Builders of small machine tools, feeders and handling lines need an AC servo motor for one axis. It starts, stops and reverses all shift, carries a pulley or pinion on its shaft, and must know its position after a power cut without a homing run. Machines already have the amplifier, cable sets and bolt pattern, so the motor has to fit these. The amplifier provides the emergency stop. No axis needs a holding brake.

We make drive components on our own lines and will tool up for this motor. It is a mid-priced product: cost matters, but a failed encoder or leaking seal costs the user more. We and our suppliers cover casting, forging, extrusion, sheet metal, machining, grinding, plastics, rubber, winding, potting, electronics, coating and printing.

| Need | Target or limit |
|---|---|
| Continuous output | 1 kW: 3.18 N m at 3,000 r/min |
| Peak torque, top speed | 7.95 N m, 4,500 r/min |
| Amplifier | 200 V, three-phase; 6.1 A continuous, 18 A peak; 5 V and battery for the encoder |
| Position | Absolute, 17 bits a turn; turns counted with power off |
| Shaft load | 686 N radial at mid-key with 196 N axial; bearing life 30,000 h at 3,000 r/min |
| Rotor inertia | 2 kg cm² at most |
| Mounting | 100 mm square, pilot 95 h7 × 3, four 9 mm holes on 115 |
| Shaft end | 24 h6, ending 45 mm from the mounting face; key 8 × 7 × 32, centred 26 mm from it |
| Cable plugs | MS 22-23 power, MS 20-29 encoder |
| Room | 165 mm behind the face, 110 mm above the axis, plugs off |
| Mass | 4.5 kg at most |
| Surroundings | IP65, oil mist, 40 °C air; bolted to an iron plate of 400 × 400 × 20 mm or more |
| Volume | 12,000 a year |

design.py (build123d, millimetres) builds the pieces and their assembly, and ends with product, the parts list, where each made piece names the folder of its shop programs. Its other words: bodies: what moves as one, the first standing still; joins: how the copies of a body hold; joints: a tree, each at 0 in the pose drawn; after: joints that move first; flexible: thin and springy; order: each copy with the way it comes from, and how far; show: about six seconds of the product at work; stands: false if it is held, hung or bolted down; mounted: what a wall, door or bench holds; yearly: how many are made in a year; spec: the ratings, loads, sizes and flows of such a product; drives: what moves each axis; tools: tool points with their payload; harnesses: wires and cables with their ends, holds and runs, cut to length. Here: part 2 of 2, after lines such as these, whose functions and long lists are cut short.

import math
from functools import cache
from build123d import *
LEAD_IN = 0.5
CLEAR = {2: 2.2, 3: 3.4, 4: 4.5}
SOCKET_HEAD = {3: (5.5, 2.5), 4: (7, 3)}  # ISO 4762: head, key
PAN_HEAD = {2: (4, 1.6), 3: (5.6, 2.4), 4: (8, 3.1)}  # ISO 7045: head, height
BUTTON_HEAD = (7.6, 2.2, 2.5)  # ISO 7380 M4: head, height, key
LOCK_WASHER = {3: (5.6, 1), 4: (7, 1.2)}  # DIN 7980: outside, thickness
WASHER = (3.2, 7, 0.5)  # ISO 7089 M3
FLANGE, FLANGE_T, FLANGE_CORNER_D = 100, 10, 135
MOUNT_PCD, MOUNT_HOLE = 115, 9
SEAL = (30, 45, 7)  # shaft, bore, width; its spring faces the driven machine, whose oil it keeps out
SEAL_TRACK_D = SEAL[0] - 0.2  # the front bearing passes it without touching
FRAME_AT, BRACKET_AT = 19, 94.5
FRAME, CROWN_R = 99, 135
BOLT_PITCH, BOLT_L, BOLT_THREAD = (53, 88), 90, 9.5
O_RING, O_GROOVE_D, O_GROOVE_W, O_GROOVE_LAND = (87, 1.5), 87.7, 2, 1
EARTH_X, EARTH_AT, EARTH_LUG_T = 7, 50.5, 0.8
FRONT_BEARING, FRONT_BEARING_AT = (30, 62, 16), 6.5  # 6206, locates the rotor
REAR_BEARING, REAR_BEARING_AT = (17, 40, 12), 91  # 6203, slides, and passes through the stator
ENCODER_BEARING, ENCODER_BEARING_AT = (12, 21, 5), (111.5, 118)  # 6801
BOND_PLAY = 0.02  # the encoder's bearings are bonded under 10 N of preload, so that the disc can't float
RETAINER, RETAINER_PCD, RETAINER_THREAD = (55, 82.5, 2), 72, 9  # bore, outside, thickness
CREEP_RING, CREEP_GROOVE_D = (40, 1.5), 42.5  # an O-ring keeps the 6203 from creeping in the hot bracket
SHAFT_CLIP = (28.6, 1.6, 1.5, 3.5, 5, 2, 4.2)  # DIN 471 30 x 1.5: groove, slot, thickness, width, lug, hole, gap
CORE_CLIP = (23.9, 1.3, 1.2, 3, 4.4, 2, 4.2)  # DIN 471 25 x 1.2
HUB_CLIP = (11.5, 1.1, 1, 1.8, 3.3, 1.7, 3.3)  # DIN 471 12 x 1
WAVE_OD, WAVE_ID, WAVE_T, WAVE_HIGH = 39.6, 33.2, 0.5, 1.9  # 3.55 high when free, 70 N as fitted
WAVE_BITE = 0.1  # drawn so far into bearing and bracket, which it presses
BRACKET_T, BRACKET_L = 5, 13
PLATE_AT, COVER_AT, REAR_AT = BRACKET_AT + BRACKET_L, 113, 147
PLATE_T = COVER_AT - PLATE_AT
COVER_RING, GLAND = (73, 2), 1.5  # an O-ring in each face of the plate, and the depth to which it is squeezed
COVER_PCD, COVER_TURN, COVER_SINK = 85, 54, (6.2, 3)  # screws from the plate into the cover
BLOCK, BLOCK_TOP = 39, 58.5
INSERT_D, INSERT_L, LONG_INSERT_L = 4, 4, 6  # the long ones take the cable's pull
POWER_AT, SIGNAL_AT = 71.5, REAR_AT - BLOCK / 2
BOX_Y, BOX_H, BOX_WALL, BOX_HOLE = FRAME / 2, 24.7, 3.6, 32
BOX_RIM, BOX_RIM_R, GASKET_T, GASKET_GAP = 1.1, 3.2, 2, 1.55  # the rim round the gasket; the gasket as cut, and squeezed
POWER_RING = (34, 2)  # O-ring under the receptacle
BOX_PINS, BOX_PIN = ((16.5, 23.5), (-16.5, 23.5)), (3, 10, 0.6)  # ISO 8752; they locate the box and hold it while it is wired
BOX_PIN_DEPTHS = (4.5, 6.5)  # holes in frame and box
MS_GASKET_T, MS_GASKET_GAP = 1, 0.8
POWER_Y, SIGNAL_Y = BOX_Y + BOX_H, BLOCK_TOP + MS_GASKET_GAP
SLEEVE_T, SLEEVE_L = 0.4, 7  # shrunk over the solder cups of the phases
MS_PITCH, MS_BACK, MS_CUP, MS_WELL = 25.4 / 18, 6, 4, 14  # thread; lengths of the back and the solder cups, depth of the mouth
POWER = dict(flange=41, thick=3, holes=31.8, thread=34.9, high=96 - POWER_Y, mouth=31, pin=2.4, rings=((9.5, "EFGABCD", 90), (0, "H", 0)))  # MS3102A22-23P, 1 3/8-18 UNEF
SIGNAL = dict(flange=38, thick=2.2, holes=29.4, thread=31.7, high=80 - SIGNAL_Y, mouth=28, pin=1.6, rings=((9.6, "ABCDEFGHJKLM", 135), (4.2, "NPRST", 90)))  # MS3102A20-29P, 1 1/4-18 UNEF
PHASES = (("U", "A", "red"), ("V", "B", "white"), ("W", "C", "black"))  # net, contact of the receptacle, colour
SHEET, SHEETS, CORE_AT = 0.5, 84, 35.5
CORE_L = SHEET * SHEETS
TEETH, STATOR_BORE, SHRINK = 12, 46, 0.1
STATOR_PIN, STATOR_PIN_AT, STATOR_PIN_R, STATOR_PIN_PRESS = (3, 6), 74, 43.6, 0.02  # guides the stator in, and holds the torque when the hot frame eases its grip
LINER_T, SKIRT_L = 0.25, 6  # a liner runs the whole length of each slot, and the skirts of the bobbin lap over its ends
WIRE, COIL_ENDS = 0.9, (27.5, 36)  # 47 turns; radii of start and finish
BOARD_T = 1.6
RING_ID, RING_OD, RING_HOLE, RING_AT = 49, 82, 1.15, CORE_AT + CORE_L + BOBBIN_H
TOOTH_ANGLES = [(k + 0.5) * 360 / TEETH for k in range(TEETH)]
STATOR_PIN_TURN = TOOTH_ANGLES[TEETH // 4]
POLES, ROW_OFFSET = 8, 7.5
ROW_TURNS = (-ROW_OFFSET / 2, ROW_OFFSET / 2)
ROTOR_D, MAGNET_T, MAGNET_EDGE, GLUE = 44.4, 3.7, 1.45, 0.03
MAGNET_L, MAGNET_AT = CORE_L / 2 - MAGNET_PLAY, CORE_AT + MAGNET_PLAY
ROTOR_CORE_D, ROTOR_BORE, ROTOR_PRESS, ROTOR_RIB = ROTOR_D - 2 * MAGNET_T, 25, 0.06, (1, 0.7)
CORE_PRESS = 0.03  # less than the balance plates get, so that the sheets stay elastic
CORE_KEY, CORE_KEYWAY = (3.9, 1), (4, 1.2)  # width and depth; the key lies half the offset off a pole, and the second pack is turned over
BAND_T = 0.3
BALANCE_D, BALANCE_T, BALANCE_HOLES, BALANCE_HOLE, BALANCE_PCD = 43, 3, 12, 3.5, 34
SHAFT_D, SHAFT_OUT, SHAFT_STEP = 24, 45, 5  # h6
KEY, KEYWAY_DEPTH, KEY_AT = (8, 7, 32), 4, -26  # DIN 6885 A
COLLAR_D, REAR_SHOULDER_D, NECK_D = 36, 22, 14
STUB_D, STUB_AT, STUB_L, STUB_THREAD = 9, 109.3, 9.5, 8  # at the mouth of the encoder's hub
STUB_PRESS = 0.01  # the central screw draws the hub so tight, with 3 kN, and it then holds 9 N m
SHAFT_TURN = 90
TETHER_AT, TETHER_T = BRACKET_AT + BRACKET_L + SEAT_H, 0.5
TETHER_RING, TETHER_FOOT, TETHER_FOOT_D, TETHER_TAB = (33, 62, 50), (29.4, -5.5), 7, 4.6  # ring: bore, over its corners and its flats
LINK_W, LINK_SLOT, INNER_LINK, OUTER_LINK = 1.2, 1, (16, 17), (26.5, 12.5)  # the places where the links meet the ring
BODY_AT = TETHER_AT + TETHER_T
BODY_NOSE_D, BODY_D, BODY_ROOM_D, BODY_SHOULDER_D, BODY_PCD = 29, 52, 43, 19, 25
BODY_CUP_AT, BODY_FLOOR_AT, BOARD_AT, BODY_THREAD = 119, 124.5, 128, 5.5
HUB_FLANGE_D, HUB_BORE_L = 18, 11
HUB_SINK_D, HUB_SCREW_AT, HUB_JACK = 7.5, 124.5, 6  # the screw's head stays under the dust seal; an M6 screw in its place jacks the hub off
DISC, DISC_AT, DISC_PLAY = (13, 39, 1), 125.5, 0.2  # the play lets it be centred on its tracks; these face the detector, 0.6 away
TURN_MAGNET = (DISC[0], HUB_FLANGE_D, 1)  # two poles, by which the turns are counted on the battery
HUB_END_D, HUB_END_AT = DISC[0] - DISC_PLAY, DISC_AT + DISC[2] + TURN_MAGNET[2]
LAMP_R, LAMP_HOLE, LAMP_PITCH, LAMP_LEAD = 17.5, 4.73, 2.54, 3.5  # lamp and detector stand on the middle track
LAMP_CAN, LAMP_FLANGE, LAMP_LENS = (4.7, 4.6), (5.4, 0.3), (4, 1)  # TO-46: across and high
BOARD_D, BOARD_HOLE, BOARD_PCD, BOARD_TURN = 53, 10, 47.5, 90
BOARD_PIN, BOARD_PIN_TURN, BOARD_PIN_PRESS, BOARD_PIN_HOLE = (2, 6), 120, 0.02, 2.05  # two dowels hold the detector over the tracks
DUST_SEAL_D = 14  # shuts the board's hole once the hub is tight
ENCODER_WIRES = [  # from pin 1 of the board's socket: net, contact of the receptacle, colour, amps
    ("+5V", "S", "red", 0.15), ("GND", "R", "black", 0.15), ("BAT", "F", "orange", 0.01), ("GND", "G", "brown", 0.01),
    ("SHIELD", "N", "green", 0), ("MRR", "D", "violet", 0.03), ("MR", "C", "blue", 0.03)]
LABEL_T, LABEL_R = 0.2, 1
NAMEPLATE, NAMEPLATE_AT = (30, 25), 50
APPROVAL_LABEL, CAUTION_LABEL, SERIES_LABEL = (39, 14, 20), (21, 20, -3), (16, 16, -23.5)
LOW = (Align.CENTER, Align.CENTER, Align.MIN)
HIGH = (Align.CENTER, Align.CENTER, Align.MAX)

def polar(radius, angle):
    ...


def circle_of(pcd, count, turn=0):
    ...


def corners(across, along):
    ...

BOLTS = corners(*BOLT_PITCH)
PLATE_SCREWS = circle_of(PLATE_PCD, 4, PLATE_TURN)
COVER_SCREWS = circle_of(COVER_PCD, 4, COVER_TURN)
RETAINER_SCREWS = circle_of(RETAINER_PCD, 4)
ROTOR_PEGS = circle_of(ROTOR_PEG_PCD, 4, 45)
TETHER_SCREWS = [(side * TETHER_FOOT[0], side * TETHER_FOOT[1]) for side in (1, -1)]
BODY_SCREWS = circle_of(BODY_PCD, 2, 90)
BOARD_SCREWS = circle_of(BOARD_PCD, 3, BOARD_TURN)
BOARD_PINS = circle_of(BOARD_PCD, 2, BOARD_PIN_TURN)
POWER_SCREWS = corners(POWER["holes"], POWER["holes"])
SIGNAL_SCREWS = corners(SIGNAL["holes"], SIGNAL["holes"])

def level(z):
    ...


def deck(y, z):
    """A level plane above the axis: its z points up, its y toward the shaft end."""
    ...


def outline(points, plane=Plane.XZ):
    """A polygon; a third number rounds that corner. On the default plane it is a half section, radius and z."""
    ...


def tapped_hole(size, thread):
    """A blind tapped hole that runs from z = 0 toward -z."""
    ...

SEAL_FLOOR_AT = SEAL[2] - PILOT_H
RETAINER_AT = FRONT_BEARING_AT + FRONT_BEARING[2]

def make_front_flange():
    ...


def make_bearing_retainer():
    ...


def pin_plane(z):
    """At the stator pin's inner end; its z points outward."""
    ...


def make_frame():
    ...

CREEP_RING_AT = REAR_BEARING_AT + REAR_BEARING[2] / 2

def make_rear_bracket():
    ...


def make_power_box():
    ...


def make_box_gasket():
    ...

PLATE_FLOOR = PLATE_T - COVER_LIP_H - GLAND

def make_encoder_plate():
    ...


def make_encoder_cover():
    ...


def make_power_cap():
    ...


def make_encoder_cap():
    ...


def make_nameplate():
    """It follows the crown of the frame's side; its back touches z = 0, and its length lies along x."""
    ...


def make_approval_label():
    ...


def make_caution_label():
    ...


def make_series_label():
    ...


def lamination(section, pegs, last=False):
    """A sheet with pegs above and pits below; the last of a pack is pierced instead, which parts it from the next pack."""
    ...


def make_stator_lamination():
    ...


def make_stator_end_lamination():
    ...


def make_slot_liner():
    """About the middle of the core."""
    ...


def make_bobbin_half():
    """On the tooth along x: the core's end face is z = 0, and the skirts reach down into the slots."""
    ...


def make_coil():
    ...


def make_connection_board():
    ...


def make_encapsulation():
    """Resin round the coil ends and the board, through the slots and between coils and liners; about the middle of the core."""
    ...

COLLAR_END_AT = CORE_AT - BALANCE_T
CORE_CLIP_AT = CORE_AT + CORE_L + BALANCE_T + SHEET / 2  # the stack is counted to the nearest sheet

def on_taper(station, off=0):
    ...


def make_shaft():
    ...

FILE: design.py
def rotor_section():
    with BuildSketch() as section:
        Circle(ROTOR_CORE_D / 2)
        with PolarLocations(ROTOR_CORE_D / 2, POLES, 180 / POLES + ROW_TURNS[0]):
            RectangleRounded(2 * ROTOR_RIB[1], ROTOR_RIB[0], 0.25)  # these space the magnets
        Circle((ROTOR_BORE + ROTOR_PRESS - CORE_PRESS) / 2, mode=Mode.SUBTRACT)
        with Locations((0, ROTOR_BORE / 2)):
            RectangleRounded(CORE_KEY[0], 2 * CORE_KEY[1], 0.3)
    return section.sketch


def make_rotor_lamination():
    return lamination(rotor_section(), ROTOR_PEGS)


def make_rotor_end_lamination():
    return lamination(rotor_section(), ROTOR_PEGS, last=True)


@cache
def make_magnet():
    seat = ROTOR_CORE_D / 2 + GLUE
    half = 180 / POLES - math.degrees((ROTOR_RIB[0] / 2 + 2 * GLUE) / seat)
    with BuildPart() as magnet:
        with BuildSketch():
            with BuildLine():
                back = ThreePointArc(polar(seat, -half), (seat, 0), polar(seat, half))
                crown = ThreePointArc(polar(seat + MAGNET_EDGE, -half), (ROTOR_D / 2, 0), polar(seat + MAGNET_EDGE, half))
                Line(back @ 0, crown @ 0)
                Line(back @ 1, crown @ 1)
            make_face()
        extrude(amount=MAGNET_L)
    return magnet.part


def make_rotor_band():
    with BuildPart() as band:
        Cylinder(ROTOR_D / 2 + BAND_T, 2 * MAGNET_L, align=LOW)
        Hole(ROTOR_CORE_D / 2 + MAGNET_EDGE + 0.2)
        for row, turn in enumerate(ROW_TURNS):
            with Locations((0, 0, row * MAGNET_L)):
                with PolarLocations(0, POLES, turn):
                    add(make_magnet(), mode=Mode.SUBTRACT)
    return band.part


def make_balance_plate():
    with BuildPart() as plate:
        Cylinder(BALANCE_D / 2, BALANCE_T, align=LOW)
        Hole(ROTOR_BORE / 2)
        with PolarLocations(BALANCE_PCD / 2, BALANCE_HOLES):
            Hole(BALANCE_HOLE / 2)  # for balancing putty
    return plate.part


# Encoder

HUB_SHOULDER_AT = ENCODER_BEARING_AT[1] + ENCODER_BEARING[2]
HUB_FLANGE_AT = HUB_SHOULDER_AT + 0.7
BODY_SHOULDER_AT = ENCODER_BEARING_AT[0] + ENCODER_BEARING[2]
HUB_BORE_LINE = [on_taper(STUB_AT, 0.3), *[on_taper(STUB_AT + depth, -STUB_PRESS / 2) for depth in (0.3, HUB_BORE_L)]]


def make_encoder_hub():
    seat, groove, end, clip = (ENCODER_BEARING[0] - BOND_PLAY) / 2, HUB_CLIP[0] / 2, HUB_END_D / 2, ENCODER_BEARING_AT[0]
    section = [(seat - 0.3, STUB_AT), (seat, STUB_AT + 0.3), (seat, clip - HUB_CLIP[1]), (groove, clip - HUB_CLIP[1]), (groove, clip), (seat, clip),
               (seat, HUB_SHOULDER_AT), (NECK_D / 2, HUB_SHOULDER_AT), (NECK_D / 2, HUB_FLANGE_AT), (HUB_FLANGE_D / 2, HUB_FLANGE_AT), (HUB_FLANGE_D / 2, DISC_AT),
               (end, DISC_AT), (end, HUB_END_AT - 0.3), (end - 0.3, HUB_END_AT), (HUB_SINK_D / 2, HUB_END_AT), (HUB_SINK_D / 2, HUB_SCREW_AT),
               (HUB_JACK / 2, HUB_SCREW_AT), (HUB_JACK / 2, STUB_AT + HUB_BORE_L), *HUB_BORE_LINE[::-1]]
    with BuildPart() as hub:
        revolve(outline([(r, at - STUB_AT) for r, at in section]), Axis.Z)
    return hub.part


def make_encoder_body():
    seat, shoulder, nose, room, cup = (ENCODER_BEARING[1] + BOND_PLAY) / 2, BODY_SHOULDER_D / 2, BODY_NOSE_D / 2, BODY_ROOM_D / 2, BODY_D / 2
    section = [(seat + 0.3, BODY_AT), (nose - 0.3, BODY_AT), (nose, BODY_AT + 0.3), (nose, BODY_CUP_AT), (cup - LEAD_IN, BODY_CUP_AT), (cup, BODY_CUP_AT + LEAD_IN), (cup, BOARD_AT),
               (room, BOARD_AT), (room, BODY_FLOOR_AT), (seat + 0.3, BODY_FLOOR_AT), (seat, BODY_FLOOR_AT - 0.3), (seat, ENCODER_BEARING_AT[1]),
               (shoulder, ENCODER_BEARING_AT[1]), (shoulder, BODY_SHOULDER_AT), (seat, BODY_SHOULDER_AT), (seat, BODY_AT + 0.3)]
    with BuildPart() as body:
        revolve(outline([(r, at - BODY_AT) for r, at in section]), Axis.Z)
        with Locations((0, -LAMP_R)):
            Hole(LAMP_HOLE / 2)
        with Locations(*BOARD_PINS):
            Hole((BOARD_PIN[0] - BOARD_PIN_PRESS) / 2)
        with Locations(*[(x, y, BOARD_AT - BODY_AT) for x, y in BOARD_SCREWS], *[Location((x, y, 0), (180, 0, 0)) for x, y in BODY_SCREWS]):
            add(tapped_hole(2, BODY_THREAD), mode=Mode.SUBTRACT)
    return body.part


def tether_section():
    """A ring that hangs on the body by two links along x and on the bracket by two along y. Twist stretches the links; run-out and end float only bend them."""
    (inner_x, inner_y), (outer_x, outer_y), rim = INNER_LINK, OUTER_LINK, TETHER_RING[1] / 2
    link, lane, tab = LINK_W / 2, LINK_W / 2 + LINK_SLOT, TETHER_TAB / 2
    patch = lambda x0, x1, y0, y1, *radius: outline([(x0, y0, *radius), (x1, y0, *radius), (x1, y1, *radius), (x0, y1, *radius)], Plane.XY)
    slots = [patch(-tab - LINK_SLOT, tab + LINK_SLOT, 0, inner_y + lane, 0.4), patch(0, inner_x, inner_y + link, inner_y + lane, 0.4), patch(0, inner_x, inner_y - lane, inner_y - link, 0.4),
             patch(outer_x - lane, rim + 1, -rim, 0), patch(outer_x - lane, outer_x - link, -1, outer_y, 0.4), patch(outer_x + link, rim + 1, -1, rim)]
    links = [patch(0, tab + 2 * LINK_SLOT, inner_y - link, inner_y + link), patch(outer_x - link, outer_x + link, TETHER_FOOT[1], 1)]
    with BuildSketch() as section:
        Circle(rim)
        Rectangle(2 * rim + 2, TETHER_RING[2], mode=Mode.INTERSECT)
        Circle(TETHER_RING[0] / 2, mode=Mode.SUBTRACT)
        with PolarLocations(0, 2):
            add(slots, mode=Mode.SUBTRACT)
            add(links)
            add(outline([(-tab, BODY_PCD / 2), (tab, BODY_PCD / 2), (tab, inner_y + link), (-tab, inner_y + link, 0.4)], Plane.XY))
        for places, size, hole in ((BODY_SCREWS, TETHER_TAB, CLEAR[2]), (TETHER_SCREWS, TETHER_FOOT_D, CLEAR[3])):
            with Locations(*places):
                Circle(size / 2)
                Circle(hole / 2, mode=Mode.SUBTRACT)
        for x, y in ((tab, inner_y - link), (2 * tab, inner_y - lane), (outer_x + link, TETHER_FOOT[1] + 2)):
            fillet([section.vertices().sort_by_distance((side * x, side * y, 0))[0] for side in (1, -1)], 0.5)
    return section.sketch


def make_encoder_tether():
    with BuildPart() as tether:
        extrude(tether_section(), TETHER_T)
    return tether.part


def make_encoder_board():
    with BuildPart() as board:
        Cylinder(BOARD_D / 2, BOARD_T, align=LOW)
        Hole(BOARD_HOLE / 2)
        with Locations(*BOARD_SCREWS):
            Hole(CLEAR[2] / 2)
        with Locations(*BOARD_PINS):
            Hole(BOARD_PIN_HOLE / 2)
    return board.part


def make_dust_seal():
    with BuildPart() as sticker:
        Cylinder(DUST_SEAL_D / 2, LABEL_T, align=LOW)
    return sticker.part


# Bought parts


def ring(bore, outside, width):
    with BuildPart() as part:
        Cylinder(outside / 2, width, align=LOW)
        Hole(bore / 2)
    return part.part


def make_code_disc():
    return ring(*DISC)


def make_turn_magnet():
    return ring(*TURN_MAGNET)


def make_lamp():
    """The top of its flange is z = 0."""
    with BuildPart() as lamp:
        Cylinder(LAMP_LENS[0] / 2, LAMP_CAN[1] + LAMP_LENS[1], align=LOW)
        fillet(lamp.edges().sort_by(Axis.Z)[-1], LAMP_LENS[1] - 0.1)
        Cylinder(LAMP_CAN[0] / 2, LAMP_CAN[1], align=LOW)
        Cylinder(LAMP_FLANGE[0] / 2, LAMP_FLANGE[1], align=HIGH)
        with GridLocations(LAMP_PITCH, 0, 2, 1):
            Cylinder(0.25, LAMP_LEAD, align=HIGH)
    return lamp.part


def race(size):
    return (size[0] + 0.32 * (size[1] - size[0])) / 2


def make_inner_ring(size):
    bore, width = size[0] / 2, size[2]
    with BuildPart() as inner:
        revolve(outline([(bore, 0, width / 16), (race(size), 0), (race(size), width), (bore, width, width / 16)]), Axis.Z)
    return inner.part


def make_outer_ring(size):
    """With the balls and seals."""
    inside, outside, width = race(size) + 0.05, size[1] / 2, size[2]
    land = outside - 0.13 * (size[1] - size[0])
    with BuildPart() as outer:
        revolve(outline([(inside, 0.3), (land, 0.3), (land, 0), (outside, 0, width / 16), (outside, width, width / 16), (land, width), (land, width - 0.3), (inside, width - 0.3)]), Axis.Z)
    return outer.part


def make_circlip(size):
    """Sprung into its groove on a shaft."""
    groove, _, thick, width, lug, hole, gap = size
    eye, across = (groove + lug) / 2, (gap + lug) / 2
    with BuildPart() as clip:
        with BuildSketch():
            with Locations((0, 0.2 * width)):
                Circle(groove / 2 + 0.8 * width)
            Circle(groove / 2, mode=Mode.SUBTRACT)
            Rectangle(2 * across, groove, align=(Align.CENTER, Align.MAX), mode=Mode.SUBTRACT)
            with Locations(*[(side * across, -math.sqrt(eye**2 - across**2)) for side in (1, -1)]):
                Circle(lug / 2 - 0.05)
                Circle(hole / 2, mode=Mode.SUBTRACT)
        extrude(amount=thick)
    return clip.part


def make_wave_washer():
    wave = (WAVE_HIGH - WAVE_T) / 2 + WAVE_BITE
    edge = lambda d: Edge.make_spline([(*polar(d / 2, a), wave + wave * math.cos(math.radians(3 * a))) for a in range(0, 360, 10)], periodic=True)
    with BuildPart() as washer:
        extrude(Face.make_surface_from_curves(edge(WAVE_ID), edge(WAVE_OD)), WAVE_T, dir=(0, 0, 1))
    return washer.part


def make_oil_seal():
    """Its closed back lies on z = 0."""
    r, h, w = SEAL_TRACK_D / 2, (SEAL[1] - SEAL_TRACK_D) / 2, SEAL[2]
    case = [(0.93, 0), (1, 0.1), (1, 0.9), (0.93, 1), (0.76, 1), (0.72, 0.95), (0.72, 0.28)]
    lip = [(0.3, 0.28), (0.25, 0.42), (0.3, 0.56), (0.3, 0.76), (0.36, 0.8), (0.36, 0.88), (0.3, 0.95), (0.23, 0.95), (0, 0.72), (0.205, 0.28), (0.22, 0)]
    with BuildPart() as seal:
        with BuildSketch(Plane.XZ):
            Polygon(*[(r + a * h, b * w) for a, b in case], *[(r + a * w, b * w) for a, b in lip], align=None)
            with Locations((r + 0.34 * w, 0.66 * w)):
                Circle(0.07 * w)  # garter spring
        revolve(axis=Axis.Z)
    return seal.part


def make_o_ring(size):
    with BuildPart() as o_ring:
        Torus(sum(size) / 2, size[1] / 2)
    return o_ring.part


def make_dowel(size):
    with BuildPart() as pin:
        Cylinder(size[0] / 2, size[1], align=LOW)
        chamfer(pin.edges().filter_by(GeomType.CIRCLE), size[0] / 10)
    return pin.part


def make_spring_pin():
    size, length, wall = BOX_PIN
    with BuildPart() as pin:
        add(make_dowel(BOX_PIN))
        Hole(size / 2 - wall)
        with Locations((0, -size / 2)):
            Box(0.6 * wall, size, length, align=LOW, mode=Mode.SUBTRACT)
    return pin.part


def make_key():
    with BuildPart() as key:
        with BuildSketch():
            SlotOverall(KEY[2], KEY[0])
        extrude(amount=KEY[1])
        chamfer(key.edges().filter_by(Plane.XY), 0.3)
    return key.part


def make_socket_screw(size, length):
    head, key = SOCKET_HEAD[size]
    r, tip, edge = size / 2, 0.12 * size, 0.09 * size
    with BuildPart() as screw:
        revolve(outline([(0, -length), (r - tip, -length), (r, tip - length), (r, 0), (head / 2, 0), (head / 2, size - edge), (head / 2 - edge, size), (0, size)]), Axis.Z)
        with BuildSketch(level(size)):
            RegularPolygon(key / 2, 6, major_radius=False)
        extrude(amount=-0.55 * size, mode=Mode.SUBTRACT)
    return screw.part


def make_pan_screw(size, length):
    head, high = PAN_HEAD[size]
    r, tip = size / 2, 0.12 * size
    with BuildPart() as screw:
        revolve(outline([(0, -length), (r - tip, -length), (r, tip - length), (r, 0), (head / 2, 0), (head / 2, high, 0.55 * high), (0, high)]), Axis.Z)
        for plane in (Plane.XZ, Plane.YZ):
            extrude(outline([(-0.28 * head, high), (-0.08 * head, 0.35 * high), (0.08 * head, 0.35 * high), (0.28 * head, high)], plane), 0.06 * head, both=True, mode=Mode.SUBTRACT)
    return screw.part


def make_button_screw(size, length):
    head, high, key = BUTTON_HEAD
    r, tip = size / 2, 0.12 * size
    with BuildPart() as screw:
        revolve(outline([(0, -length), (r - tip, -length), (r, tip - length), (r, 0), (head / 2, 0), (head / 2, 0.15 * high), (0.38 * head, 0.75 * high, high), (0.22 * head, high), (0, high)]), Axis.Z)
        with BuildSketch(level(high)):
            RegularPolygon(key / 2, 6, major_radius=False)
        extrude(amount=-0.6 * high, mode=Mode.SUBTRACT)
    return screw.part


def make_lock_washer(size):
    outside, thick = LOCK_WASHER[size]
    with BuildPart() as washer:
        add(ring(size + 0.1, outside, thick))
        with Locations(Location((outside / 2, 0, thick / 2), (30, 0, 0))):
            Box(0.6 * outside, 0.25, 4 * thick, mode=Mode.SUBTRACT)
    return washer.part


def make_washer():
    return ring(*WASHER)


def make_insert(length):
    with BuildPart() as insert:
        Cylinder(INSERT_D / 2, length, align=HIGH)
        Hole(3 / 2)
    return insert.part


def contacts(shell):
    return {letter: place for radius, letters, turn in shell["rings"] for letter, place in zip(letters, circle_of(2 * radius, len(letters), turn))}


def receptacle_flange(shell):
    with BuildSketch() as flange:
        RectangleRounded(shell["flange"], shell["flange"], 4)
        with Locations(*corners(shell["holes"], shell["holes"])):
            Circle(3.2 / 2, mode=Mode.SUBTRACT)
    return flange.sketch


def make_receptacle(shell):
    """Shell and insulator; the flange's underside is z = 0."""
    crest, root, mouth, top = shell["thread"] / 2, shell["thread"] / 2 - 0.75, shell["mouth"] / 2, shell["high"]
    turns = int((top - shell["thick"] - 1) / MS_PITCH)
    thread = [(r, top - (k + part) * MS_PITCH) for k in range(turns) for r, part in ((root, 0), (crest, 0.35), (crest, 0.5), (root, 0.85))]
    with BuildPart() as receptacle:
        extrude(receptacle_flange(shell), shell["thick"])
        revolve(outline([(0, top - MS_WELL), (mouth, top - MS_WELL), (mouth, top), *thread, (root, 0), (mouth, 0), (mouth, -MS_BACK), (0, -MS_BACK)]), Axis.Z)
        with Locations((0, mouth - 0.3, top - MS_WELL)):
            Box(2, 1.6, MS_WELL - 1, align=LOW)  # polarising key
        with Locations(*contacts(shell).values()):
            Hole(shell["pin"] / 2)
    return receptacle.part


def make_contact(shell):
    r, tip, end = shell["pin"] / 2, shell["high"] - 2, -MS_BACK - MS_CUP
    with BuildPart() as pin:
        revolve(outline([(0, tip), (r, tip, r - 0.1), (r, -MS_BACK), (r + 0.5, -MS_BACK), (r + 0.5, end), (r, end), (r, -MS_BACK - 1), (0, -MS_BACK - 1)]), Axis.Z)
    return pin.part


def make_cup_sleeve():
    cup = POWER["pin"] + 1
    return ring(cup, cup + 2 * SLEEVE_T, SLEEVE_L)


def make_receptacle_gasket(shell):
    with BuildPart() as gasket:
        extrude(receptacle_flange(shell), MS_GASKET_T)
        Hole(shell["mouth"] / 2 + 0.2)
    return gasket.part


# Places

AXIS = Plane(origin=(0, 0, FLANGE / 2), x_dir=(0, -1, 0), z_dir=(-1, 0, 0)).location
FLIP = Rot(180, 0, 0)
SQUEEZE, MS_SQUEEZE = (GASKET_T - GASKET_GAP) / 2, (MS_GASKET_T - MS_GASKET_GAP) / 2


def at(station, x=0, y=0, turn=0):
    return AXIS * Location((x, y, station), (0, 0, turn))


def above(station, height, x=0, forward=0):
    return AXIS * deck(height, station).location * Pos(x, forward)


def spot(station, x=0, y=0):
    return [-station, -x, FLANGE / 2 + y]


def in_pack(row, k):
    """The place of a rotor pack's sheet; the second pack is turned over about its key."""
    return at(CORE_AT + row * CORE_L, turn=SHAFT_TURN) * Rot(0, 180 * row, 0) * Pos(0, 0, k * SHEET)


def outward(angle):
    x, y = polar(1, angle)
    return [0, -x, y]


if __name__ == "__main__":
    stator_lamination, rotor_lamination, bobbin, coil, magnet = make_stator_lamination(), make_rotor_lamination(), make_bobbin_half(), make_coil(), make_magnet()
    stator_end, rotor_end, liner = make_stator_end_lamination(), make_rotor_end_lamination(), make_slot_liner()
    balance_plate, o_ring, cover_ring, washer = make_balance_plate(), make_o_ring(O_RING), make_o_ring(COVER_RING), make_washer()
    retainer_screw, box_pin, board_pin, cup_sleeve = make_button_screw(4, 10), make_spring_pin(), make_dowel(BOARD_PIN), make_cup_sleeve()
    insert, long_insert = make_insert(INSERT_L), make_insert(LONG_INSERT_L)
    small_inner, small_outer = make_inner_ring(ENCODER_BEARING), make_outer_ring(ENCODER_BEARING)
    power_contact, signal_contact = make_contact(POWER), make_contact(SIGNAL)
    main_bolt, plate_screw, box_screw = make_socket_screw(4, BOLT_L), make_socket_screw(4, 12), make_socket_screw(3, 35)
    cover_screw, tether_screw, receptacle_screw, small_screw = make_pan_screw(3, 6), make_pan_screw(3, 8), make_pan_screw(3, 10), make_pan_screw(2, 5)
    lock = {size: make_lock_washer(size) for size in LOCK_WASHER}
    power_top, signal_top = POWER_Y + POWER["thick"], SIGNAL_Y + SIGNAL["thick"]
    o_ring_in = O_GROOVE_LAND + O_GROOVE_W / 2

    assembly = Compound(children=[
        at(0) * make_front_flange(),  # Front flange-1
        at(FRAME_AT) * make_frame(),  # Frame-1
        at(BRACKET_AT) * make_rear_bracket(),  # Rear bracket-1
        *[at(station) * o_ring for station in (FRAME_AT + o_ring_in, BRACKET_AT - o_ring_in)],  # O-ring
        *[at(BRACKET_AT + BRACKET_T, x, y) * lock[4] for x, y in BOLTS],  # Lock washer M4
        *[at(BRACKET_AT + BRACKET_T + LOCK_WASHER[4][1], x, y) * main_bolt for x, y in BOLTS],  # Main bolt
        at(SEAL_FLOOR_AT) * FLIP * make_oil_seal(),  # Oil seal-1

        *[at(CORE_AT + k * SHEET, turn=angle) * stator_lamination for angle in TOOTH_ANGLES for k in range(SHEETS - 1)],  # Stator lamination
        *[at(CORE_AT + CORE_L - SHEET, turn=angle) * stator_end for angle in TOOTH_ANGLES],  # Stator end lamination
        *[at(CORE_AT + CORE_L / 2, turn=angle) * side * liner for side in (Pos(), FLIP) for angle in TOOTH_ANGLES],  # Slot liner
        *[at(CORE_AT, turn=angle) * FLIP * bobbin for angle in TOOTH_ANGLES],  # Bobbin half
        *[at(CORE_AT + CORE_L, turn=angle) * bobbin for angle in TOOTH_ANGLES],  # Bobbin half
        *[at(CORE_AT + CORE_L / 2, turn=angle) * coil for angle in TOOTH_ANGLES],  # Coil
        AXIS * pin_plane(STATOR_PIN_AT).location * make_dowel(STATOR_PIN),  # Stator pin-1
        at(RING_AT) * make_connection_board(),  # Connection board-1
        at(CORE_AT + CORE_L / 2) * make_encapsulation(),  # Encapsulation-1

        at(0, turn=SHAFT_TURN) * make_shaft(),  # Shaft-1
        at(0, turn=SHAFT_TURN) * deck(SHAFT_D / 2 - KEYWAY_DEPTH, KEY_AT).location * Rot(0, 0, 90) * make_key(),  # Key-1
        *[in_pack(row, k) * rotor_lamination for row in range(2) for k in range(SHEETS // 2 - 1)],  # Rotor lamination
        *[in_pack(row, SHEETS // 2 - 1) * rotor_end for row in range(2)],  # Rotor end lamination
        *[at(MAGNET_AT + row * MAGNET_L, turn=ROW_TURNS[row] + k * 360 / POLES) * magnet for row in range(2) for k in range(POLES)],  # Magnet
        at(MAGNET_AT) * make_rotor_band(),  # Rotor band-1
        *[at(station) * balance_plate for station in (COLLAR_END_AT, CORE_AT + CORE_L)],  # Balance plate
        at(CORE_CLIP_AT) * make_circlip(CORE_CLIP),  # Core circlip-1

        at(FRONT_BEARING_AT) * make_inner_ring(FRONT_BEARING),  # Front bearing inner-1
        at(FRONT_BEARING_AT) * make_outer_ring(FRONT_BEARING),  # Front bearing outer-1
        at(FRONT_BEARING_AT - SHAFT_CLIP[2]) * make_circlip(SHAFT_CLIP),  # Shaft circlip-1
        at(RETAINER_AT) * make_bearing_retainer(),  # Bearing retainer-1
        *[at(RETAINER_AT + RETAINER[2], x, y) * retainer_screw for x, y in RETAINER_SCREWS],  # Retainer screw
        at(CREEP_RING_AT) * make_o_ring(CREEP_RING),  # Bearing O-ring-1
        at(REAR_BEARING_AT) * make_inner_ring(REAR_BEARING),  # Rear bearing inner-1
        at(REAR_BEARING_AT) * make_outer_ring(REAR_BEARING),  # Rear bearing outer-1
        at(REAR_BEARING_AT + REAR_BEARING[2] - WAVE_BITE) * make_wave_washer(),  # Wave washer-1

        above(EARTH_AT, FRAME / 2 + EARTH_LUG_T, EARTH_X) * lock[4],  # Lock washer M4-5
        above(EARTH_AT, FRAME / 2 + EARTH_LUG_T + LOCK_WASHER[4][1], EARTH_X) * make_pan_screw(4, 6),  # Earth screw-1
        above(POWER_AT, FRAME / 2 - SQUEEZE) * make_box_gasket(),  # Box gasket-1
        above(POWER_AT, BOX_Y) * make_power_box(),  # Power box-1
        *[above(POWER_AT, BOX_Y - BOX_PIN_DEPTHS[0], *place) * box_pin for place in BOX_PINS],  # Box pin
        above(POWER_AT, POWER_Y - GLAND / 2) * make_o_ring(POWER_RING),  # Power O-ring-1
        above(POWER_AT, POWER_Y) * make_receptacle(POWER),  # Power receptacle-1
        *[above(POWER_AT, POWER_Y, *place) * power_contact for place in contacts(POWER).values()],  # Power contact
        *[above(POWER_AT, POWER_Y - MS_BACK - SLEEVE_L, *contacts(POWER)[contact]) * cup_sleeve for _, contact, _ in PHASES],  # Cup sleeve
        *[above(POWER_AT, power_top, *place) * washer for place in POWER_SCREWS],  # Washer
        *[above(POWER_AT, power_top + WASHER[2], *place) * lock[3] for place in POWER_SCREWS],  # Lock washer M3
        *[above(POWER_AT, power_top + WASHER[2] + LOCK_WASHER[3][1], *place) * box_screw for place in POWER_SCREWS],  # Box screw
        above(POWER_AT, POWER_Y + POWER["high"]) * make_power_cap(),  # Power cap-1

        at(STUB_AT) * make_encoder_hub(),  # Encoder hub-1
        at(DISC_AT) * make_code_disc(),  # Code disc-1
        at(DISC_AT + DISC[2]) * make_turn_magnet(),  # Turn magnet-1
        at(ENCODER_BEARING_AT[0] - HUB_CLIP[2]) * make_circlip(HUB_CLIP),  # Hub circlip-1
        at(HUB_SCREW_AT) * make_socket_screw(4, 12),  # Hub screw-1
        *[at(station) * small_inner for station in ENCODER_BEARING_AT],  # Encoder bearing inner
        *[at(station) * small_outer for station in ENCODER_BEARING_AT],  # Encoder bearing outer
        at(BODY_AT) * make_encoder_body(),  # Encoder body-1
        at(BODY_CUP_AT, 0, -LAMP_R) * make_lamp(),  # Encoder lamp-1
        *[at(BOARD_AT + BOARD_T - BOARD_PIN[1], x, y) * board_pin for x, y in BOARD_PINS],  # Board pin
        at(BOARD_AT) * make_encoder_board(),  # Encoder board-1
        *[at(BOARD_AT + BOARD_T, x, y) * small_screw for x, y in BOARD_SCREWS],  # Board screw
        at(BOARD_AT + BOARD_T) * make_dust_seal(),  # Dust seal-1
        at(TETHER_AT) * make_encoder_tether(),  # Encoder tether-1
        *[at(TETHER_AT, x, y) * FLIP * small_screw for x, y in BODY_SCREWS],  # Body screw
        *[at(BODY_AT, x, y) * washer for x, y in TETHER_SCREWS],  # Washer
        *[at(BODY_AT + WASHER[2], x, y) * lock[3] for x, y in TETHER_SCREWS],  # Lock washer M3
        *[at(BODY_AT + WASHER[2] + LOCK_WASHER[3][1], x, y) * tether_screw for x, y in TETHER_SCREWS],  # Tether screw

        *[at(floor + GLAND / 2) * cover_ring for floor in (PLATE_AT, PLATE_AT + PLATE_FLOOR)],  # Cover O-ring
        at(PLATE_AT) * make_encoder_plate(),  # Encoder plate-1
        at(COVER_AT) * make_encoder_cover(),  # Encoder cover-1
        *[at(COVER_AT, x, y) * FLIP * insert for x, y in COVER_SCREWS],  # Insert
        *[above(SIGNAL_AT, BLOCK_TOP, *place) * long_insert for place in SIGNAL_SCREWS],  # Long insert
        *[at(PLATE_AT + COVER_SINK[1], x, y) * FLIP * cover_screw for x, y in COVER_SCREWS],  # Cover screw

        *[at(PLATE_AT + PLATE_T, x, y) * plate_screw for x, y in PLATE_SCREWS],  # Plate screw
        above(SIGNAL_AT, BLOCK_TOP - MS_SQUEEZE) * make_receptacle_gasket(SIGNAL),  # Encoder gasket-1
        above(SIGNAL_AT, SIGNAL_Y) * make_receptacle(SIGNAL),  # Encoder receptacle-1
        *[above(SIGNAL_AT, SIGNAL_Y, *place) * signal_contact for place in contacts(SIGNAL).values()],  # Encoder contact
        *[above(SIGNAL_AT, signal_top, *place) * washer for place in SIGNAL_SCREWS],  # Washer
        *[above(SIGNAL_AT, signal_top + WASHER[2], *place) * lock[3] for place in SIGNAL_SCREWS],  # Lock washer M3
        *[above(SIGNAL_AT, signal_top + WASHER[2] + LOCK_WASHER[3][1], *place) * receptacle_screw for place in SIGNAL_SCREWS],  # Receptacle screw
        above(SIGNAL_AT, SIGNAL_Y + SIGNAL["high"]) * make_encoder_cap(),  # Encoder cap-1

        at(NAMEPLATE_AT, FRAME / 2) * Rot(0, 90, 0) * make_nameplate(),  # Nameplate-1
        at(REAR_AT, 0, APPROVAL_LABEL[2]) * make_approval_label(),  # Approval label-1
        at(REAR_AT, 0, CAUTION_LABEL[2]) * make_caution_label(),  # Caution label-1
        at(REAR_AT, 0, SERIES_LABEL[2]) * make_series_label(),  # Series label-1
    ])


def copies(piece, last, first=1):
    return [f"{piece}-{k}" for k in range(first, last + 1)]


def put(what, way=None, travel=30, **more):
    return {"put": [what] if isinstance(what, str) else what, **({"from": way, "travel": travel} if way else {}), **more}


def packs(piece, count, sheets):
    return [[*copies(f"{piece} lamination", (k + 1) * (sheets - 1), k * (sheets - 1) + 1), f"{piece} end lamination-{k + 1}"] for k in range(count)]


def stacked(name, pack, way):
    """A pack as the die stacks it, one sheet a stroke, beginning with the pierced one."""
    return {"group": name, "steps": [put(pack[-1]), *[put(sheet, way, 2) for sheet in pack[-2::-1]]]}


def made(name, material, finish, **more):
    return {name: {"folder": name.lower().replace(" ", "_"), "material": material, "finish": finish, **more}}


FRONT, REAR, UP, DOWN, NEAR, FAR = [1, 0, 0], [-1, 0, 0], [0, 0, 1], [0, 0, -1], [0, -1, 0], [0, 1, 0]
PAINT, BLACKENED = "#1b191a paint", "blackened steel"
POWER_UNIT, SIGNAL_UNIT = "box receptacle MS3102A22-23P, 8 pins, 500 V, 23 A, conductive black zinc-nickel shell", "box receptacle MS3102A20-29P, 17 pins, 500 V, 13 A"
STACKS, ROTOR_PACKS = packs("Stator", TEETH, SHEETS), packs("Rotor", 2, SHEETS // 2)
ROTOR_SHEETS = [sheet for pack in ROTOR_PACKS for sheet in pack]
RATED_TORQUE, PEAK_TORQUE, TOP_RPM, RATED_AMPS, RADIAL_LOAD, THRUST_LOAD = 3.18, 7.95, 4500, 6.1, 686, 196


def cups(shell, station, height, letters):
    """The mouths of a receptacle's solder cups."""
    return {letter: spot(station - forward, x, height - MS_BACK - MS_CUP) for letter, (x, forward) in contacts(shell).items() if letter in letters}


def soldered(copy, pins):
    return {"on": copy, "by": "solder", "at": [sum(along) / len(pins) for along in zip(*pins.values())], "out": DOWN, "pins": pins}


COATED_SCREWS = (  # the coating locks their threads, and seals those of the box screws, whose holes open into the frame
    ("Hub screw", 1, "Shaft-1"), ("Retainer screw", 4, "Front flange-1"), ("Box screw", 4, "Frame-1"), ("Plate screw", 4, "Rear bracket-1"),
    ("Board screw", 3, "Encoder body-1"), ("Body screw", 2, "Encoder body-1"))
LAMP_LEADS = {pin: spot(BODY_CUP_AT - LAMP_LEAD, side * LAMP_PITCH / 2, -LAMP_R) for pin, side in (("A", -1), ("K", 1))}

product = {
    "name": "AC servo motor",
    "yearly": 12000,
    "pieces": {
        **made("Front flange", "aluminium A380", PAINT),
        **made("Frame", "aluminium 6063-T6", PAINT),
        **made("Rear bracket", "aluminium A380", PAINT),
        **made("Power box", "aluminium A380", PAINT),
        **made("Encoder plate", "aluminium A380", PAINT),
        **made("Encoder cover", "PBT-GF30", "#222223 plastic"),
        **made("Power cap", "LDPE", "#c8200f plastic", flexible=True),
        **made("Encoder cap", "LDPE", "#c8200f plastic", flexible=True),
        **made("Box gasket", "rubber NBR", "black rubber"),
        **made("Bearing retainer", "galvanised steel DX51D", "zinc steel"),
        **made("Stator lamination", "electrical steel M400-50A", "steel"),
        **made("Stator end lamination", "electrical steel M400-50A", "steel"),
        **made("Bobbin half", "PBT-GF30 V0", "#e6dfc8 plastic"),
        **made("Connection board", "FR4", "green plastic"),
        **made("Shaft", "steel C45", "bright steel"),
        **made("Rotor lamination", "electrical steel M400-50A", "steel"),
        **made("Rotor end lamination", "electrical steel M400-50A", "steel"),
        **made("Balance plate", "aluminium 5052-H32", "aluminium"),
        **made("Encoder hub", "stainless steel 430", "stainless steel"),  # it grows with heat as the shaft and the bearings do
        **made("Encoder body", "aluminium 6061-T6", "aluminium"),
        **made("Encoder tether", "stainless spring steel 301", "stainless steel"),
        **made("Encoder board", "FR4", "green plastic"),
        **made("Dust seal", "PET", "black plastic"),
        **made("Nameplate", "PET", "#c4c4c0 plastic"),
        **made("Approval label", "PET", "white plastic"),
        **made("Caution label", "PET", "white plastic"),
        **made("Series label", "PET", "#17605c plastic"),
        "Coil": {"bought": f"enamelled copper winding wire {WIRE} mm, class F, 5.6 m for 47 turns", "material": "copper", "finish": "copper", "grams": 32.3},
        "Slot liner": {"bought": f"slot insulation tape, aramid and polyester (NMN), class F, {LINER_T} x {CORE_L:g}, creased by the winder", "material": "fabric", "finish": "#eee6c8 plastic", "grams": 0.3},
        "Encapsulation": {"bought": "epoxy potting resin, class F, mineral-filled, 0.6 W/mK", "material": "resin", "finish": "#e4e1d8 plastic", "grams": 100},
        "Magnet": {"bought": f"NdFeB arc magnet N42UH 14.5 x {MAGNET_T} x {MAGNET_L:g}, nickel plated", "material": "steel", "finish": "nickel", "grams": 6.6},
        "Rotor band": {"bought": "resin-impregnated glass banding tape, class F", "material": "fabric", "finish": "#c9b77c plastic", "grams": 10},
        "Front bearing inner": {"bought": "deep groove ball bearing 6206-2RZ 30 x 62 x 16", "material": "bearing steel 100Cr6", "finish": "bright steel", "grams": 60},
        "Front bearing outer": {"bought": "deep groove ball bearing 6206-2RZ 30 x 62 x 16", "material": "bearing steel 100Cr6", "finish": "bright steel", "grams": 140},
        "Rear bearing inner": {"bought": "deep groove ball bearing 6203-2RZ 17 x 40 x 12", "material": "bearing steel 100Cr6", "finish": "bright steel", "grams": 19},
        "Rear bearing outer": {"bought": "deep groove ball bearing 6203-2RZ 17 x 40 x 12", "material": "bearing steel 100Cr6", "finish": "bright steel", "grams": 46},
        "Encoder bearing inner": {"bought": "deep groove ball bearing 6801-2Z 12 x 21 x 5", "material": "bearing steel 100Cr6", "finish": "bright steel", "grams": 2},
        "Encoder bearing outer": {"bought": "deep groove ball bearing 6801-2Z 12 x 21 x 5", "material": "bearing steel 100Cr6", "finish": "bright steel", "grams": 4},
        "Shaft circlip": {"bought": "shaft circlip DIN 471 30 x 1.5, groove 28.6 x 1.6", "material": "spring steel", "finish": "blackened spring steel", "grams": 3.2},
        "Core circlip": {"bought": "shaft circlip DIN 471 25 x 1.2, groove 23.9 x 1.3", "material": "spring steel", "finish": "blackened spring steel", "grams": 1.9},
        "Hub circlip": {"bought": "shaft circlip DIN 471 12 x 1, groove 11.5 x 1.1", "material": "spring steel", "finish": "blackened spring steel", "grams": 0.5},
        "Wave washer": {"bought": "wave spring washer for bearing 6203, 39.6 x 33.2 x 0.5, 70 N", "material": "spring steel", "finish": "bright steel", "grams": 1.4, "flexible": True},
        "Oil seal": {"bought": "rotary shaft seal 30 x 45 x 7, type A, fkm", "material": "rubber", "finish": "black rubber", "grams": 14},
        **{name: {"bought": f"ORING {bore}x{cord}"} for name, (bore, cord) in
           (("O-ring", O_RING), ("Bearing O-ring", CREEP_RING), ("Cover O-ring", COVER_RING), ("Power O-ring", POWER_RING))},
        "Key": {"bought": "parallel key DIN6885 A 8 x 7 x 32, steel C45", "material": "steel C45", "finish": "bright steel", "grams": 13.3},
        "Code disc": {"bought": "chrome-on-glass code disc 39 x 13 x 1 for the iC-PN3924, nonius tracks of 1024, 1023 and 992 lines", "material": "glass", "finish": "clear", "grams": 2.7},
        "Turn magnet": {"bought": "NdFeB ring magnet N35SH 18 x 13 x 1, magnetised across, nickel plated", "material": "steel", "finish": "nickel", "grams": 0.9},
        "Encoder lamp": {"bought": "collimated infrared LED for encoders, 850 nm, 50 mA, insulated TO-46 can with lens, 4 mm beam, 125 C", "material": "steel", "finish": "nickel", "grams": 0.3},
        "Power receptacle": {"bought": POWER_UNIT, "material": "aluminium", "finish": PAINT, "grams": 36},
        "Power contact": {"bought": POWER_UNIT, "material": "brass", "finish": "brass", "grams": 1.2},
        "Encoder receptacle": {"bought": SIGNAL_UNIT, "material": "aluminium", "finish": PAINT, "grams": 27},
        "Encoder contact": {"bought": SIGNAL_UNIT, "material": "brass", "finish": "brass", "grams": 0.6},
        "Cup sleeve": {"bought": f"heat-shrink sleeve 4.8/2.4, polyolefin, 600 V, 135 C, {SLEEVE_L} long", "material": "rubber", "finish": "black rubber", "grams": 0.05},
        "Encoder gasket": {"bought": "flange gasket for MS3102 shell 20, NBR, 1 mm", "material": "rubber NBR", "finish": "black rubber", "grams": 1},
        "Main bolt": {"bought": f"ISO4762 M4x{BOLT_L}", "finish": BLACKENED},
        "Plate screw": {"bought": "ISO4762 M4x12", "finish": BLACKENED},
        "Box screw": {"bought": "ISO4762 M3x35", "finish": BLACKENED},
        "Hub screw": {"bought": "ISO4762 M4x12", "finish": BLACKENED},
        "Receptacle screw": {"bought": "ISO7045 M3x10", "finish": BLACKENED},
        "Cover screw": {"bought": "ISO7045 M3x6"},
        "Tether screw": {"bought": "ISO7045 M3x8"},
        "Board screw": {"bought": "ISO7045 M2x5"},
        "Body screw": {"bought": "ISO7045 M2x5"},
        "Earth screw": {"bought": "ISO7045 M4x6"},
        "Retainer screw": {"bought": "ISO7380 M4x10"},
        "Stator pin": {"bought": "ISO2338 3x6"},
        "Board pin": {"bought": "ISO2338 2x6"},
        "Box pin": {"bought": "slotted spring pin ISO 8752 3 x 10, heavy duty, 6.32 kN", "material": "spring steel", "finish": "oiled spring steel", "grams": 0.33, "flexible": True},
        "Washer": {"bought": "ISO7089 M3", "finish": BLACKENED},
        "Insert": {"bought": f"INSERT M3x{INSERT_L}"},
        "Long insert": {"bought": f"INSERT M3x{LONG_INSERT_L}"},
        **{f"Lock washer M{size}": {"bought": f"spring lock washer M{size}, DIN 7980, square section, {size}.1 x {outside} x {thick}", "material": "spring steel", "finish": BLACKENED}
           for size, (outside, thick) in LOCK_WASHER.items()},
    },
    "bodies": {
        "housing": ["Front flange-1"],
        "rotor": ["Shaft-1", "Key-1", *ROTOR_SHEETS, *copies("Magnet", 2 * POLES), "Rotor band-1", *copies("Balance plate", 2), "Front bearing inner-1", "Rear bearing inner-1",
                  "Shaft circlip-1", "Core circlip-1", "Encoder hub-1", "Code disc-1", "Turn magnet-1", "Hub circlip-1", "Hub screw-1", *copies("Encoder bearing inner", 2)],
    },
    "joins": [
        *[[*pair, "press"] for pack in STACKS + ROTOR_PACKS for pair in zip(pack, pack[1:])],
        *[[stack[SHEETS // 2], "Encapsulation-1", "glue"] for stack in STACKS],  # the frame, shrunk on over a mandrel, also grips the teeth as one ring
        ["Stator pin-1", "Frame-1", "press"],
        *[[f"Coil-{k % TEETH + 1}", f"Bobbin half-{k + 1}", "tie"] for k in range(2 * TEETH)],
        *[[name, "Connection board-1", "solder"] for name in copies("Coil", TEETH)],
        *[["Encapsulation-1", name, "glue"] for name in ["Frame-1", *copies("Slot liner", 2 * TEETH)]],
        *[[name, "Shaft-1", "press"] for name in [*ROTOR_SHEETS, *copies("Balance plate", 2), "Front bearing inner-1", "Rear bearing inner-1", "Key-1"]],
        *[[f"Magnet-{row * POLES + k + 1}", pack[SHEETS // 4 - row], "glue"] for row, pack in enumerate(ROTOR_PACKS) for k in range(POLES)],  # each is bonded to all the sheets under it
        *[["Rotor band-1", name, "glue"] for name in copies("Magnet", 2 * POLES)],
        ["Oil seal-1", "Front flange-1", "press"],
        ["Shaft circlip-1", "Shaft-1", "snap"],
        ["Core circlip-1", "Shaft-1", "snap"],
        ["Encoder hub-1", "Shaft-1", "press"],  # a self-holding taper
        ["Hub circlip-1", "Encoder hub-1", "snap"],
        *[[name, "Encoder hub-1", "glue"] for name in copies("Encoder bearing inner", 2)],
        *[[name, "Encoder body-1", "glue"] for name in copies("Encoder bearing outer", 2)],
        *[[name, "Encoder hub-1", "glue"] for name in ("Code disc-1", "Turn magnet-1")],
        *[[name, into, "glue"] for screw, count, into in COATED_SCREWS for name in copies(screw, count)],
        *[[f"{screw}-{k + 1}", f"{into}-{k + 1}", "glue"] for screw, into in (("Cover screw", "Insert"), ("Receptacle screw", "Long insert")) for k in range(4)],  # coated likewise
        ["Dust seal-1", "Encoder board-1", "glue"],
        ["Encoder lamp-1", "Encoder body-1", "glue"],
        *[[name, "Encoder body-1", "press"] for name in copies("Board pin", 2)],
        *[[name, into, "press"] for name in copies("Box pin", 2) for into in ("Frame-1", "Power box-1")],
        *[[f"Cup sleeve-{k}", f"Power contact-{list(contacts(POWER)).index(contact) + 1}", "press"] for k, (_, contact, _) in enumerate(PHASES, 1)],  # shrunk on
        *[[name, f"{use} receptacle-1", "press"] for use, shell in (("Power", POWER), ("Encoder", SIGNAL)) for name in copies(f"{use} contact", len(contacts(shell)))],  # as sold
        *[[f"{use} cap-1", f"{use} receptacle-1", "snap"] for use in ("Power", "Encoder")],  # pulled off before the cables go on
        *[[name, "Encoder cover-1", "press"] for name in copies("Insert", 4) + copies("Long insert", 4)],  # they are melted in, and hold by their knurls
        ["Nameplate-1", "Frame-1", "glue"],
        *[[f"{name} label-1", "Encoder cover-1", "glue"] for name in ("Approval", "Caution", "Series")],
    ],
    "joints": [{"name": "shaft", "type": "hinge", "on": "housing", "moves": "rotor", "at": spot(0), "axis": FRONT}],
    "drives": [{"joint": "shaft", "by": ["Coil-1", "Magnet-1"], "rated": RATED_TORQUE, "peak": PEAK_TORQUE, "speed": TOP_RPM * 6, "brake": False}],
    "tools": [{"on": "Shaft-1", "at": spot(KEY_AT), "payload_kg": round(RADIAL_LOAD / 9.81)}],
    # The servo amplifier feeds both receptacles: three phases from 200 V (6.1 A, 18 A peak), 5 V for the encoder and 3.6 V from its battery.
    # Fuses, the stop circuit and the dynamic brake are the amplifier's.
    "harnesses": [
        {"name": "Phase leads", "after": "Encapsulation-1",
         "ends": {"stator": {"board": "Connection board-1", "ref": "J1", "out": [-0.4, 0, 1]},
                  "socket": soldered("Power receptacle-1", cups(POWER, POWER_AT, POWER_Y, "ABC"))},
         "runs": [{"via": ["stator", 75, spot(85, 0, 48), spot(76, -7, 53), spot(64, -7, 55), spot(64, 3, 54), spot(74, 3, 55), "socket"], "cover": "white sleeve"}],
         "wires": [[net, f"stator.{pin}", f"socket.{contact}", f"AWG18 PTFE 600 V {colour}", RATED_AMPS] for pin, (net, contact, colour) in enumerate(PHASES, 1)]},
        {"name": "Earth lead", "after": "Earth screw-1",
         "ends": {"frame": {"on": "Earth screw-1", "by": "ring M4", "at": spot(EARTH_AT, EARTH_X, FRAME / 2), "out": FAR, "row": UP},
                  "socket": soldered("Power receptacle-1", cups(POWER, POWER_AT, POWER_Y, "D"))},
         "runs": [["frame", 60, spot(50, -9, 56), spot(49, -3, 63), spot(50, 6, 60), spot(58, 7, 55), "socket"]],
         "wires": [["PE", "frame.1", "socket.D", "AWG18 PTFE 600 V green-yellow"]]},
        {"name": "Encoder leads", "after": "Encoder receptacle-1",
         "ends": {"board": {"board": "Encoder board-1", "ref": "J1"},
                  "socket": soldered("Encoder receptacle-1", cups(SIGNAL, SIGNAL_AT, SIGNAL_Y, [wire[1] for wire in ENCODER_WIRES]))},
         "runs": [{"via": ["board", 85, spot(135, 14, 20), spot(137, 0, 22), spot(139, -14, 12), spot(139, -18, 24), spot(137, -6, 30), "socket"], "cover": "twisted"}],
         "wires": [[net, f"board.{pin}", f"socket.{contact}", f"AWG24 PTFE {colour}", amps] for pin, (net, contact, colour, amps) in enumerate(ENCODER_WIRES, 1)]},
        {"name": "Lamp leads", "after": "Board screw-3",
         "ends": {"board": {"board": "Encoder board-1", "ref": "J2"}, "lamp": soldered("Encoder lamp-1", LAMP_LEADS)},
         "runs": [["board", 27, spot(124, 0, -31), "lamp"]],
         "wires": [["LAMP_A", "board.1", "lamp.A", "AWG30 PTFE red", 0.02], ["GND", "board.2", "lamp.K", "AWG30 PTFE black", 0.02]]},
    ],
    "order": [
        *[stacked(f"tooth pack {k}", stack, FRONT) for k, stack in enumerate(STACKS, 1)],
        stacked("front pack", ROTOR_PACKS[0], FRONT),
        stacked("rear pack", ROTOR_PACKS[1], REAR),
        *[{"group": f"tooth {k}", "steps": [
            put(f"@tooth pack {k}"),
            put(f"Slot liner-{k}", outward(TOOTH_ANGLES[k - 1] + 90)),
            put(f"Slot liner-{TEETH + k}", outward(TOOTH_ANGLES[k - 1] - 90)),
            put(f"Bobbin half-{k}", FRONT),
            put(f"Bobbin half-{TEETH + k}", REAR),
            put(f"Coil-{k}", in_place="wound"),
        ]} for k in range(1, TEETH + 1)],
        {"group": "frame", "steps": [put("Frame-1"), put("Stator pin-1", outward(STATOR_PIN_TURN))]},
        {"group": "stator", "steps": [
            put("@tooth 1"),
            *[put(f"@tooth {k + 1}", REAR, 60) for k in range(1, TEETH)],
            put("Connection board-1", REAR),
            put("@frame", FRONT, 90),  # hot, with its pin in a tooth's notch, down to its land
            put("Encapsulation-1", in_place="poured"),  # round a mandrel, with the window and the tapped holes plugged
        ]},
        {"group": "rotor", "steps": [
            put("Shaft-1"),
            put("Balance plate-1", REAR, 90),
            put("@front pack", REAR, 90),
            put("@rear pack", REAR, 90),
            put("Balance plate-2", REAR, 50),
            put("Core circlip-1", REAR, 50),
            *[put(f"Magnet-{row * POLES + k + 1}", outward(ROW_TURNS[row] + k * 360 / POLES)) for row in range(2) for k in range(POLES)],
            put("Rotor band-1", in_place="wound"),
            put(["Front bearing inner-1", "Front bearing outer-1"], FRONT, 75),
            put("Shaft circlip-1", FRONT, 60),  # over a sleeve that guards the seal track
            put(["Rear bearing inner-1", "Rear bearing outer-1"], REAR, 40),
        ]},
        {"group": "hub", "steps": [put("Encoder hub-1"), put(["Encoder bearing inner-2", "Encoder bearing outer-2"], FRONT)]},
        {"group": "encoder", "steps": [
            put("Encoder body-1"),
            put("Encoder lamp-1", FRONT),
            put(copies("Board pin", 2), REAR),
            put("@hub", REAR),
            put(["Encoder bearing inner-1", "Encoder bearing outer-1"], FRONT),
            put("Hub circlip-1", FRONT),
            put("Code disc-1", REAR),  # the hub is turned under a camera, and the tracks are centred within 0.003 before the glue is cured
            put("Turn magnet-1", REAR),
            put("Encoder board-1", REAR),
            put(copies("Board screw", 3), REAR),
            put("Encoder tether-1", FRONT),
            put(copies("Body screw", 2), FRONT),
        ]},
        {"group": "cover", "steps": [
            put("Encoder cover-1"),
            put(copies("Insert", 4), FRONT),
            put(copies("Long insert", 4), UP),
            put("Cover O-ring-2", FRONT),
            put("Encoder plate-1", FRONT),
            put(copies("Cover screw", 4), FRONT),
            put("Cover O-ring-1", FRONT),
            put("Encoder gasket-1", UP),
            put(["Encoder receptacle-1", *copies("Encoder contact", len(contacts(SIGNAL)))], UP),
            put(copies("Washer", 10, 7), UP),
            put(copies("Lock washer M3", 10, 7), UP),
            put(copies("Receptacle screw", 4), UP),
        ]},
        put("Front flange-1"),
        put("@rotor", REAR, 80),
        put("Bearing retainer-1", REAR, 105),
        put(copies("Retainer screw", 4), REAR, 110),
        put("O-ring-1", REAR, 105),
        put("@stator", REAR, 110),
        {"group": "bracket", "steps": [put("Rear bracket-1"), put("O-ring-2", FRONT), put("Wave washer-1", FRONT), put("Bearing O-ring-1", FRONT)]},
        put("@bracket", REAR, 40),
        put(copies("Lock washer M4", 4), REAR),
        put(copies("Main bolt", 4), REAR, 110),
        put("Lock washer M4-5", UP),
        put("Earth screw-1", UP),
        put(copies("Box pin", 2), UP),
        put("Box gasket-1", UP),
        put("Power box-1", UP),
        put("Power O-ring-1", UP),
        {"group": "receptacle", "steps": [put(["Power receptacle-1", *copies("Power contact", len(contacts(POWER)))]), put(copies("Cup sleeve", 3), DOWN)]},
        put("@receptacle", UP),
        put(copies("Washer", 4), UP),
        put(copies("Lock washer M3", 4), UP),
        put(copies("Box screw", 4), UP, 60),
        put("@encoder", REAR),  # with the bare drive end on an anvil, so that the bearings take no force
        put("Hub screw-1", REAR),
        put(copies("Washer", 6, 5), REAR),
        put(copies("Lock washer M3", 6, 5), REAR),
        put(copies("Tether screw", 2), REAR),
        put("Dust seal-1", REAR),
        put("@cover", REAR, 45),
        put(copies("Plate screw", 4), REAR, 50),
        put("Oil seal-1", FRONT, 55),
        put("Key-1", FAR, 60),  # squeezed in against a V-block, never struck, as the code disc is fitted
        put("Nameplate-1", NEAR),
        put(["Approval label-1", "Caution label-1", "Series label-1"], REAR),
        put(["Power cap-1", "Encoder cap-1"], UP),
    ],
    "show": [
        {"move": {"shaft": 90}, "seconds": 0.7},
        {"move": {"shaft": 180}, "seconds": 0.7},
        {"move": {"shaft": -180}, "seconds": 1.3},
        {"move": {"shaft": 1080}, "seconds": 3.3, "steady": True},
    ],
    "stands": False,
    "mounted": ["Front flange-1"],
    "spec": {
        "size": [REAR_AT + SHAFT_OUT, FLANGE, None], "grams": 3900, "volts": 200, "watts": 1000, "ip": 65,
        "mates": [["Front flange-1", f"PCD {MOUNT_PCD}"]],
        "loads": [{"on": "Shaft-1", "newtons": RADIAL_LOAD, "way": DOWN, "at": spot(KEY_AT)},
                  {"on": "Shaft-1", "newtons": THRUST_LOAD, "way": REAR, "at": spot(-SHAFT_OUT)},
                  {"joint": "shaft", "newton_metres": PEAK_TORQUE}],
    },
}
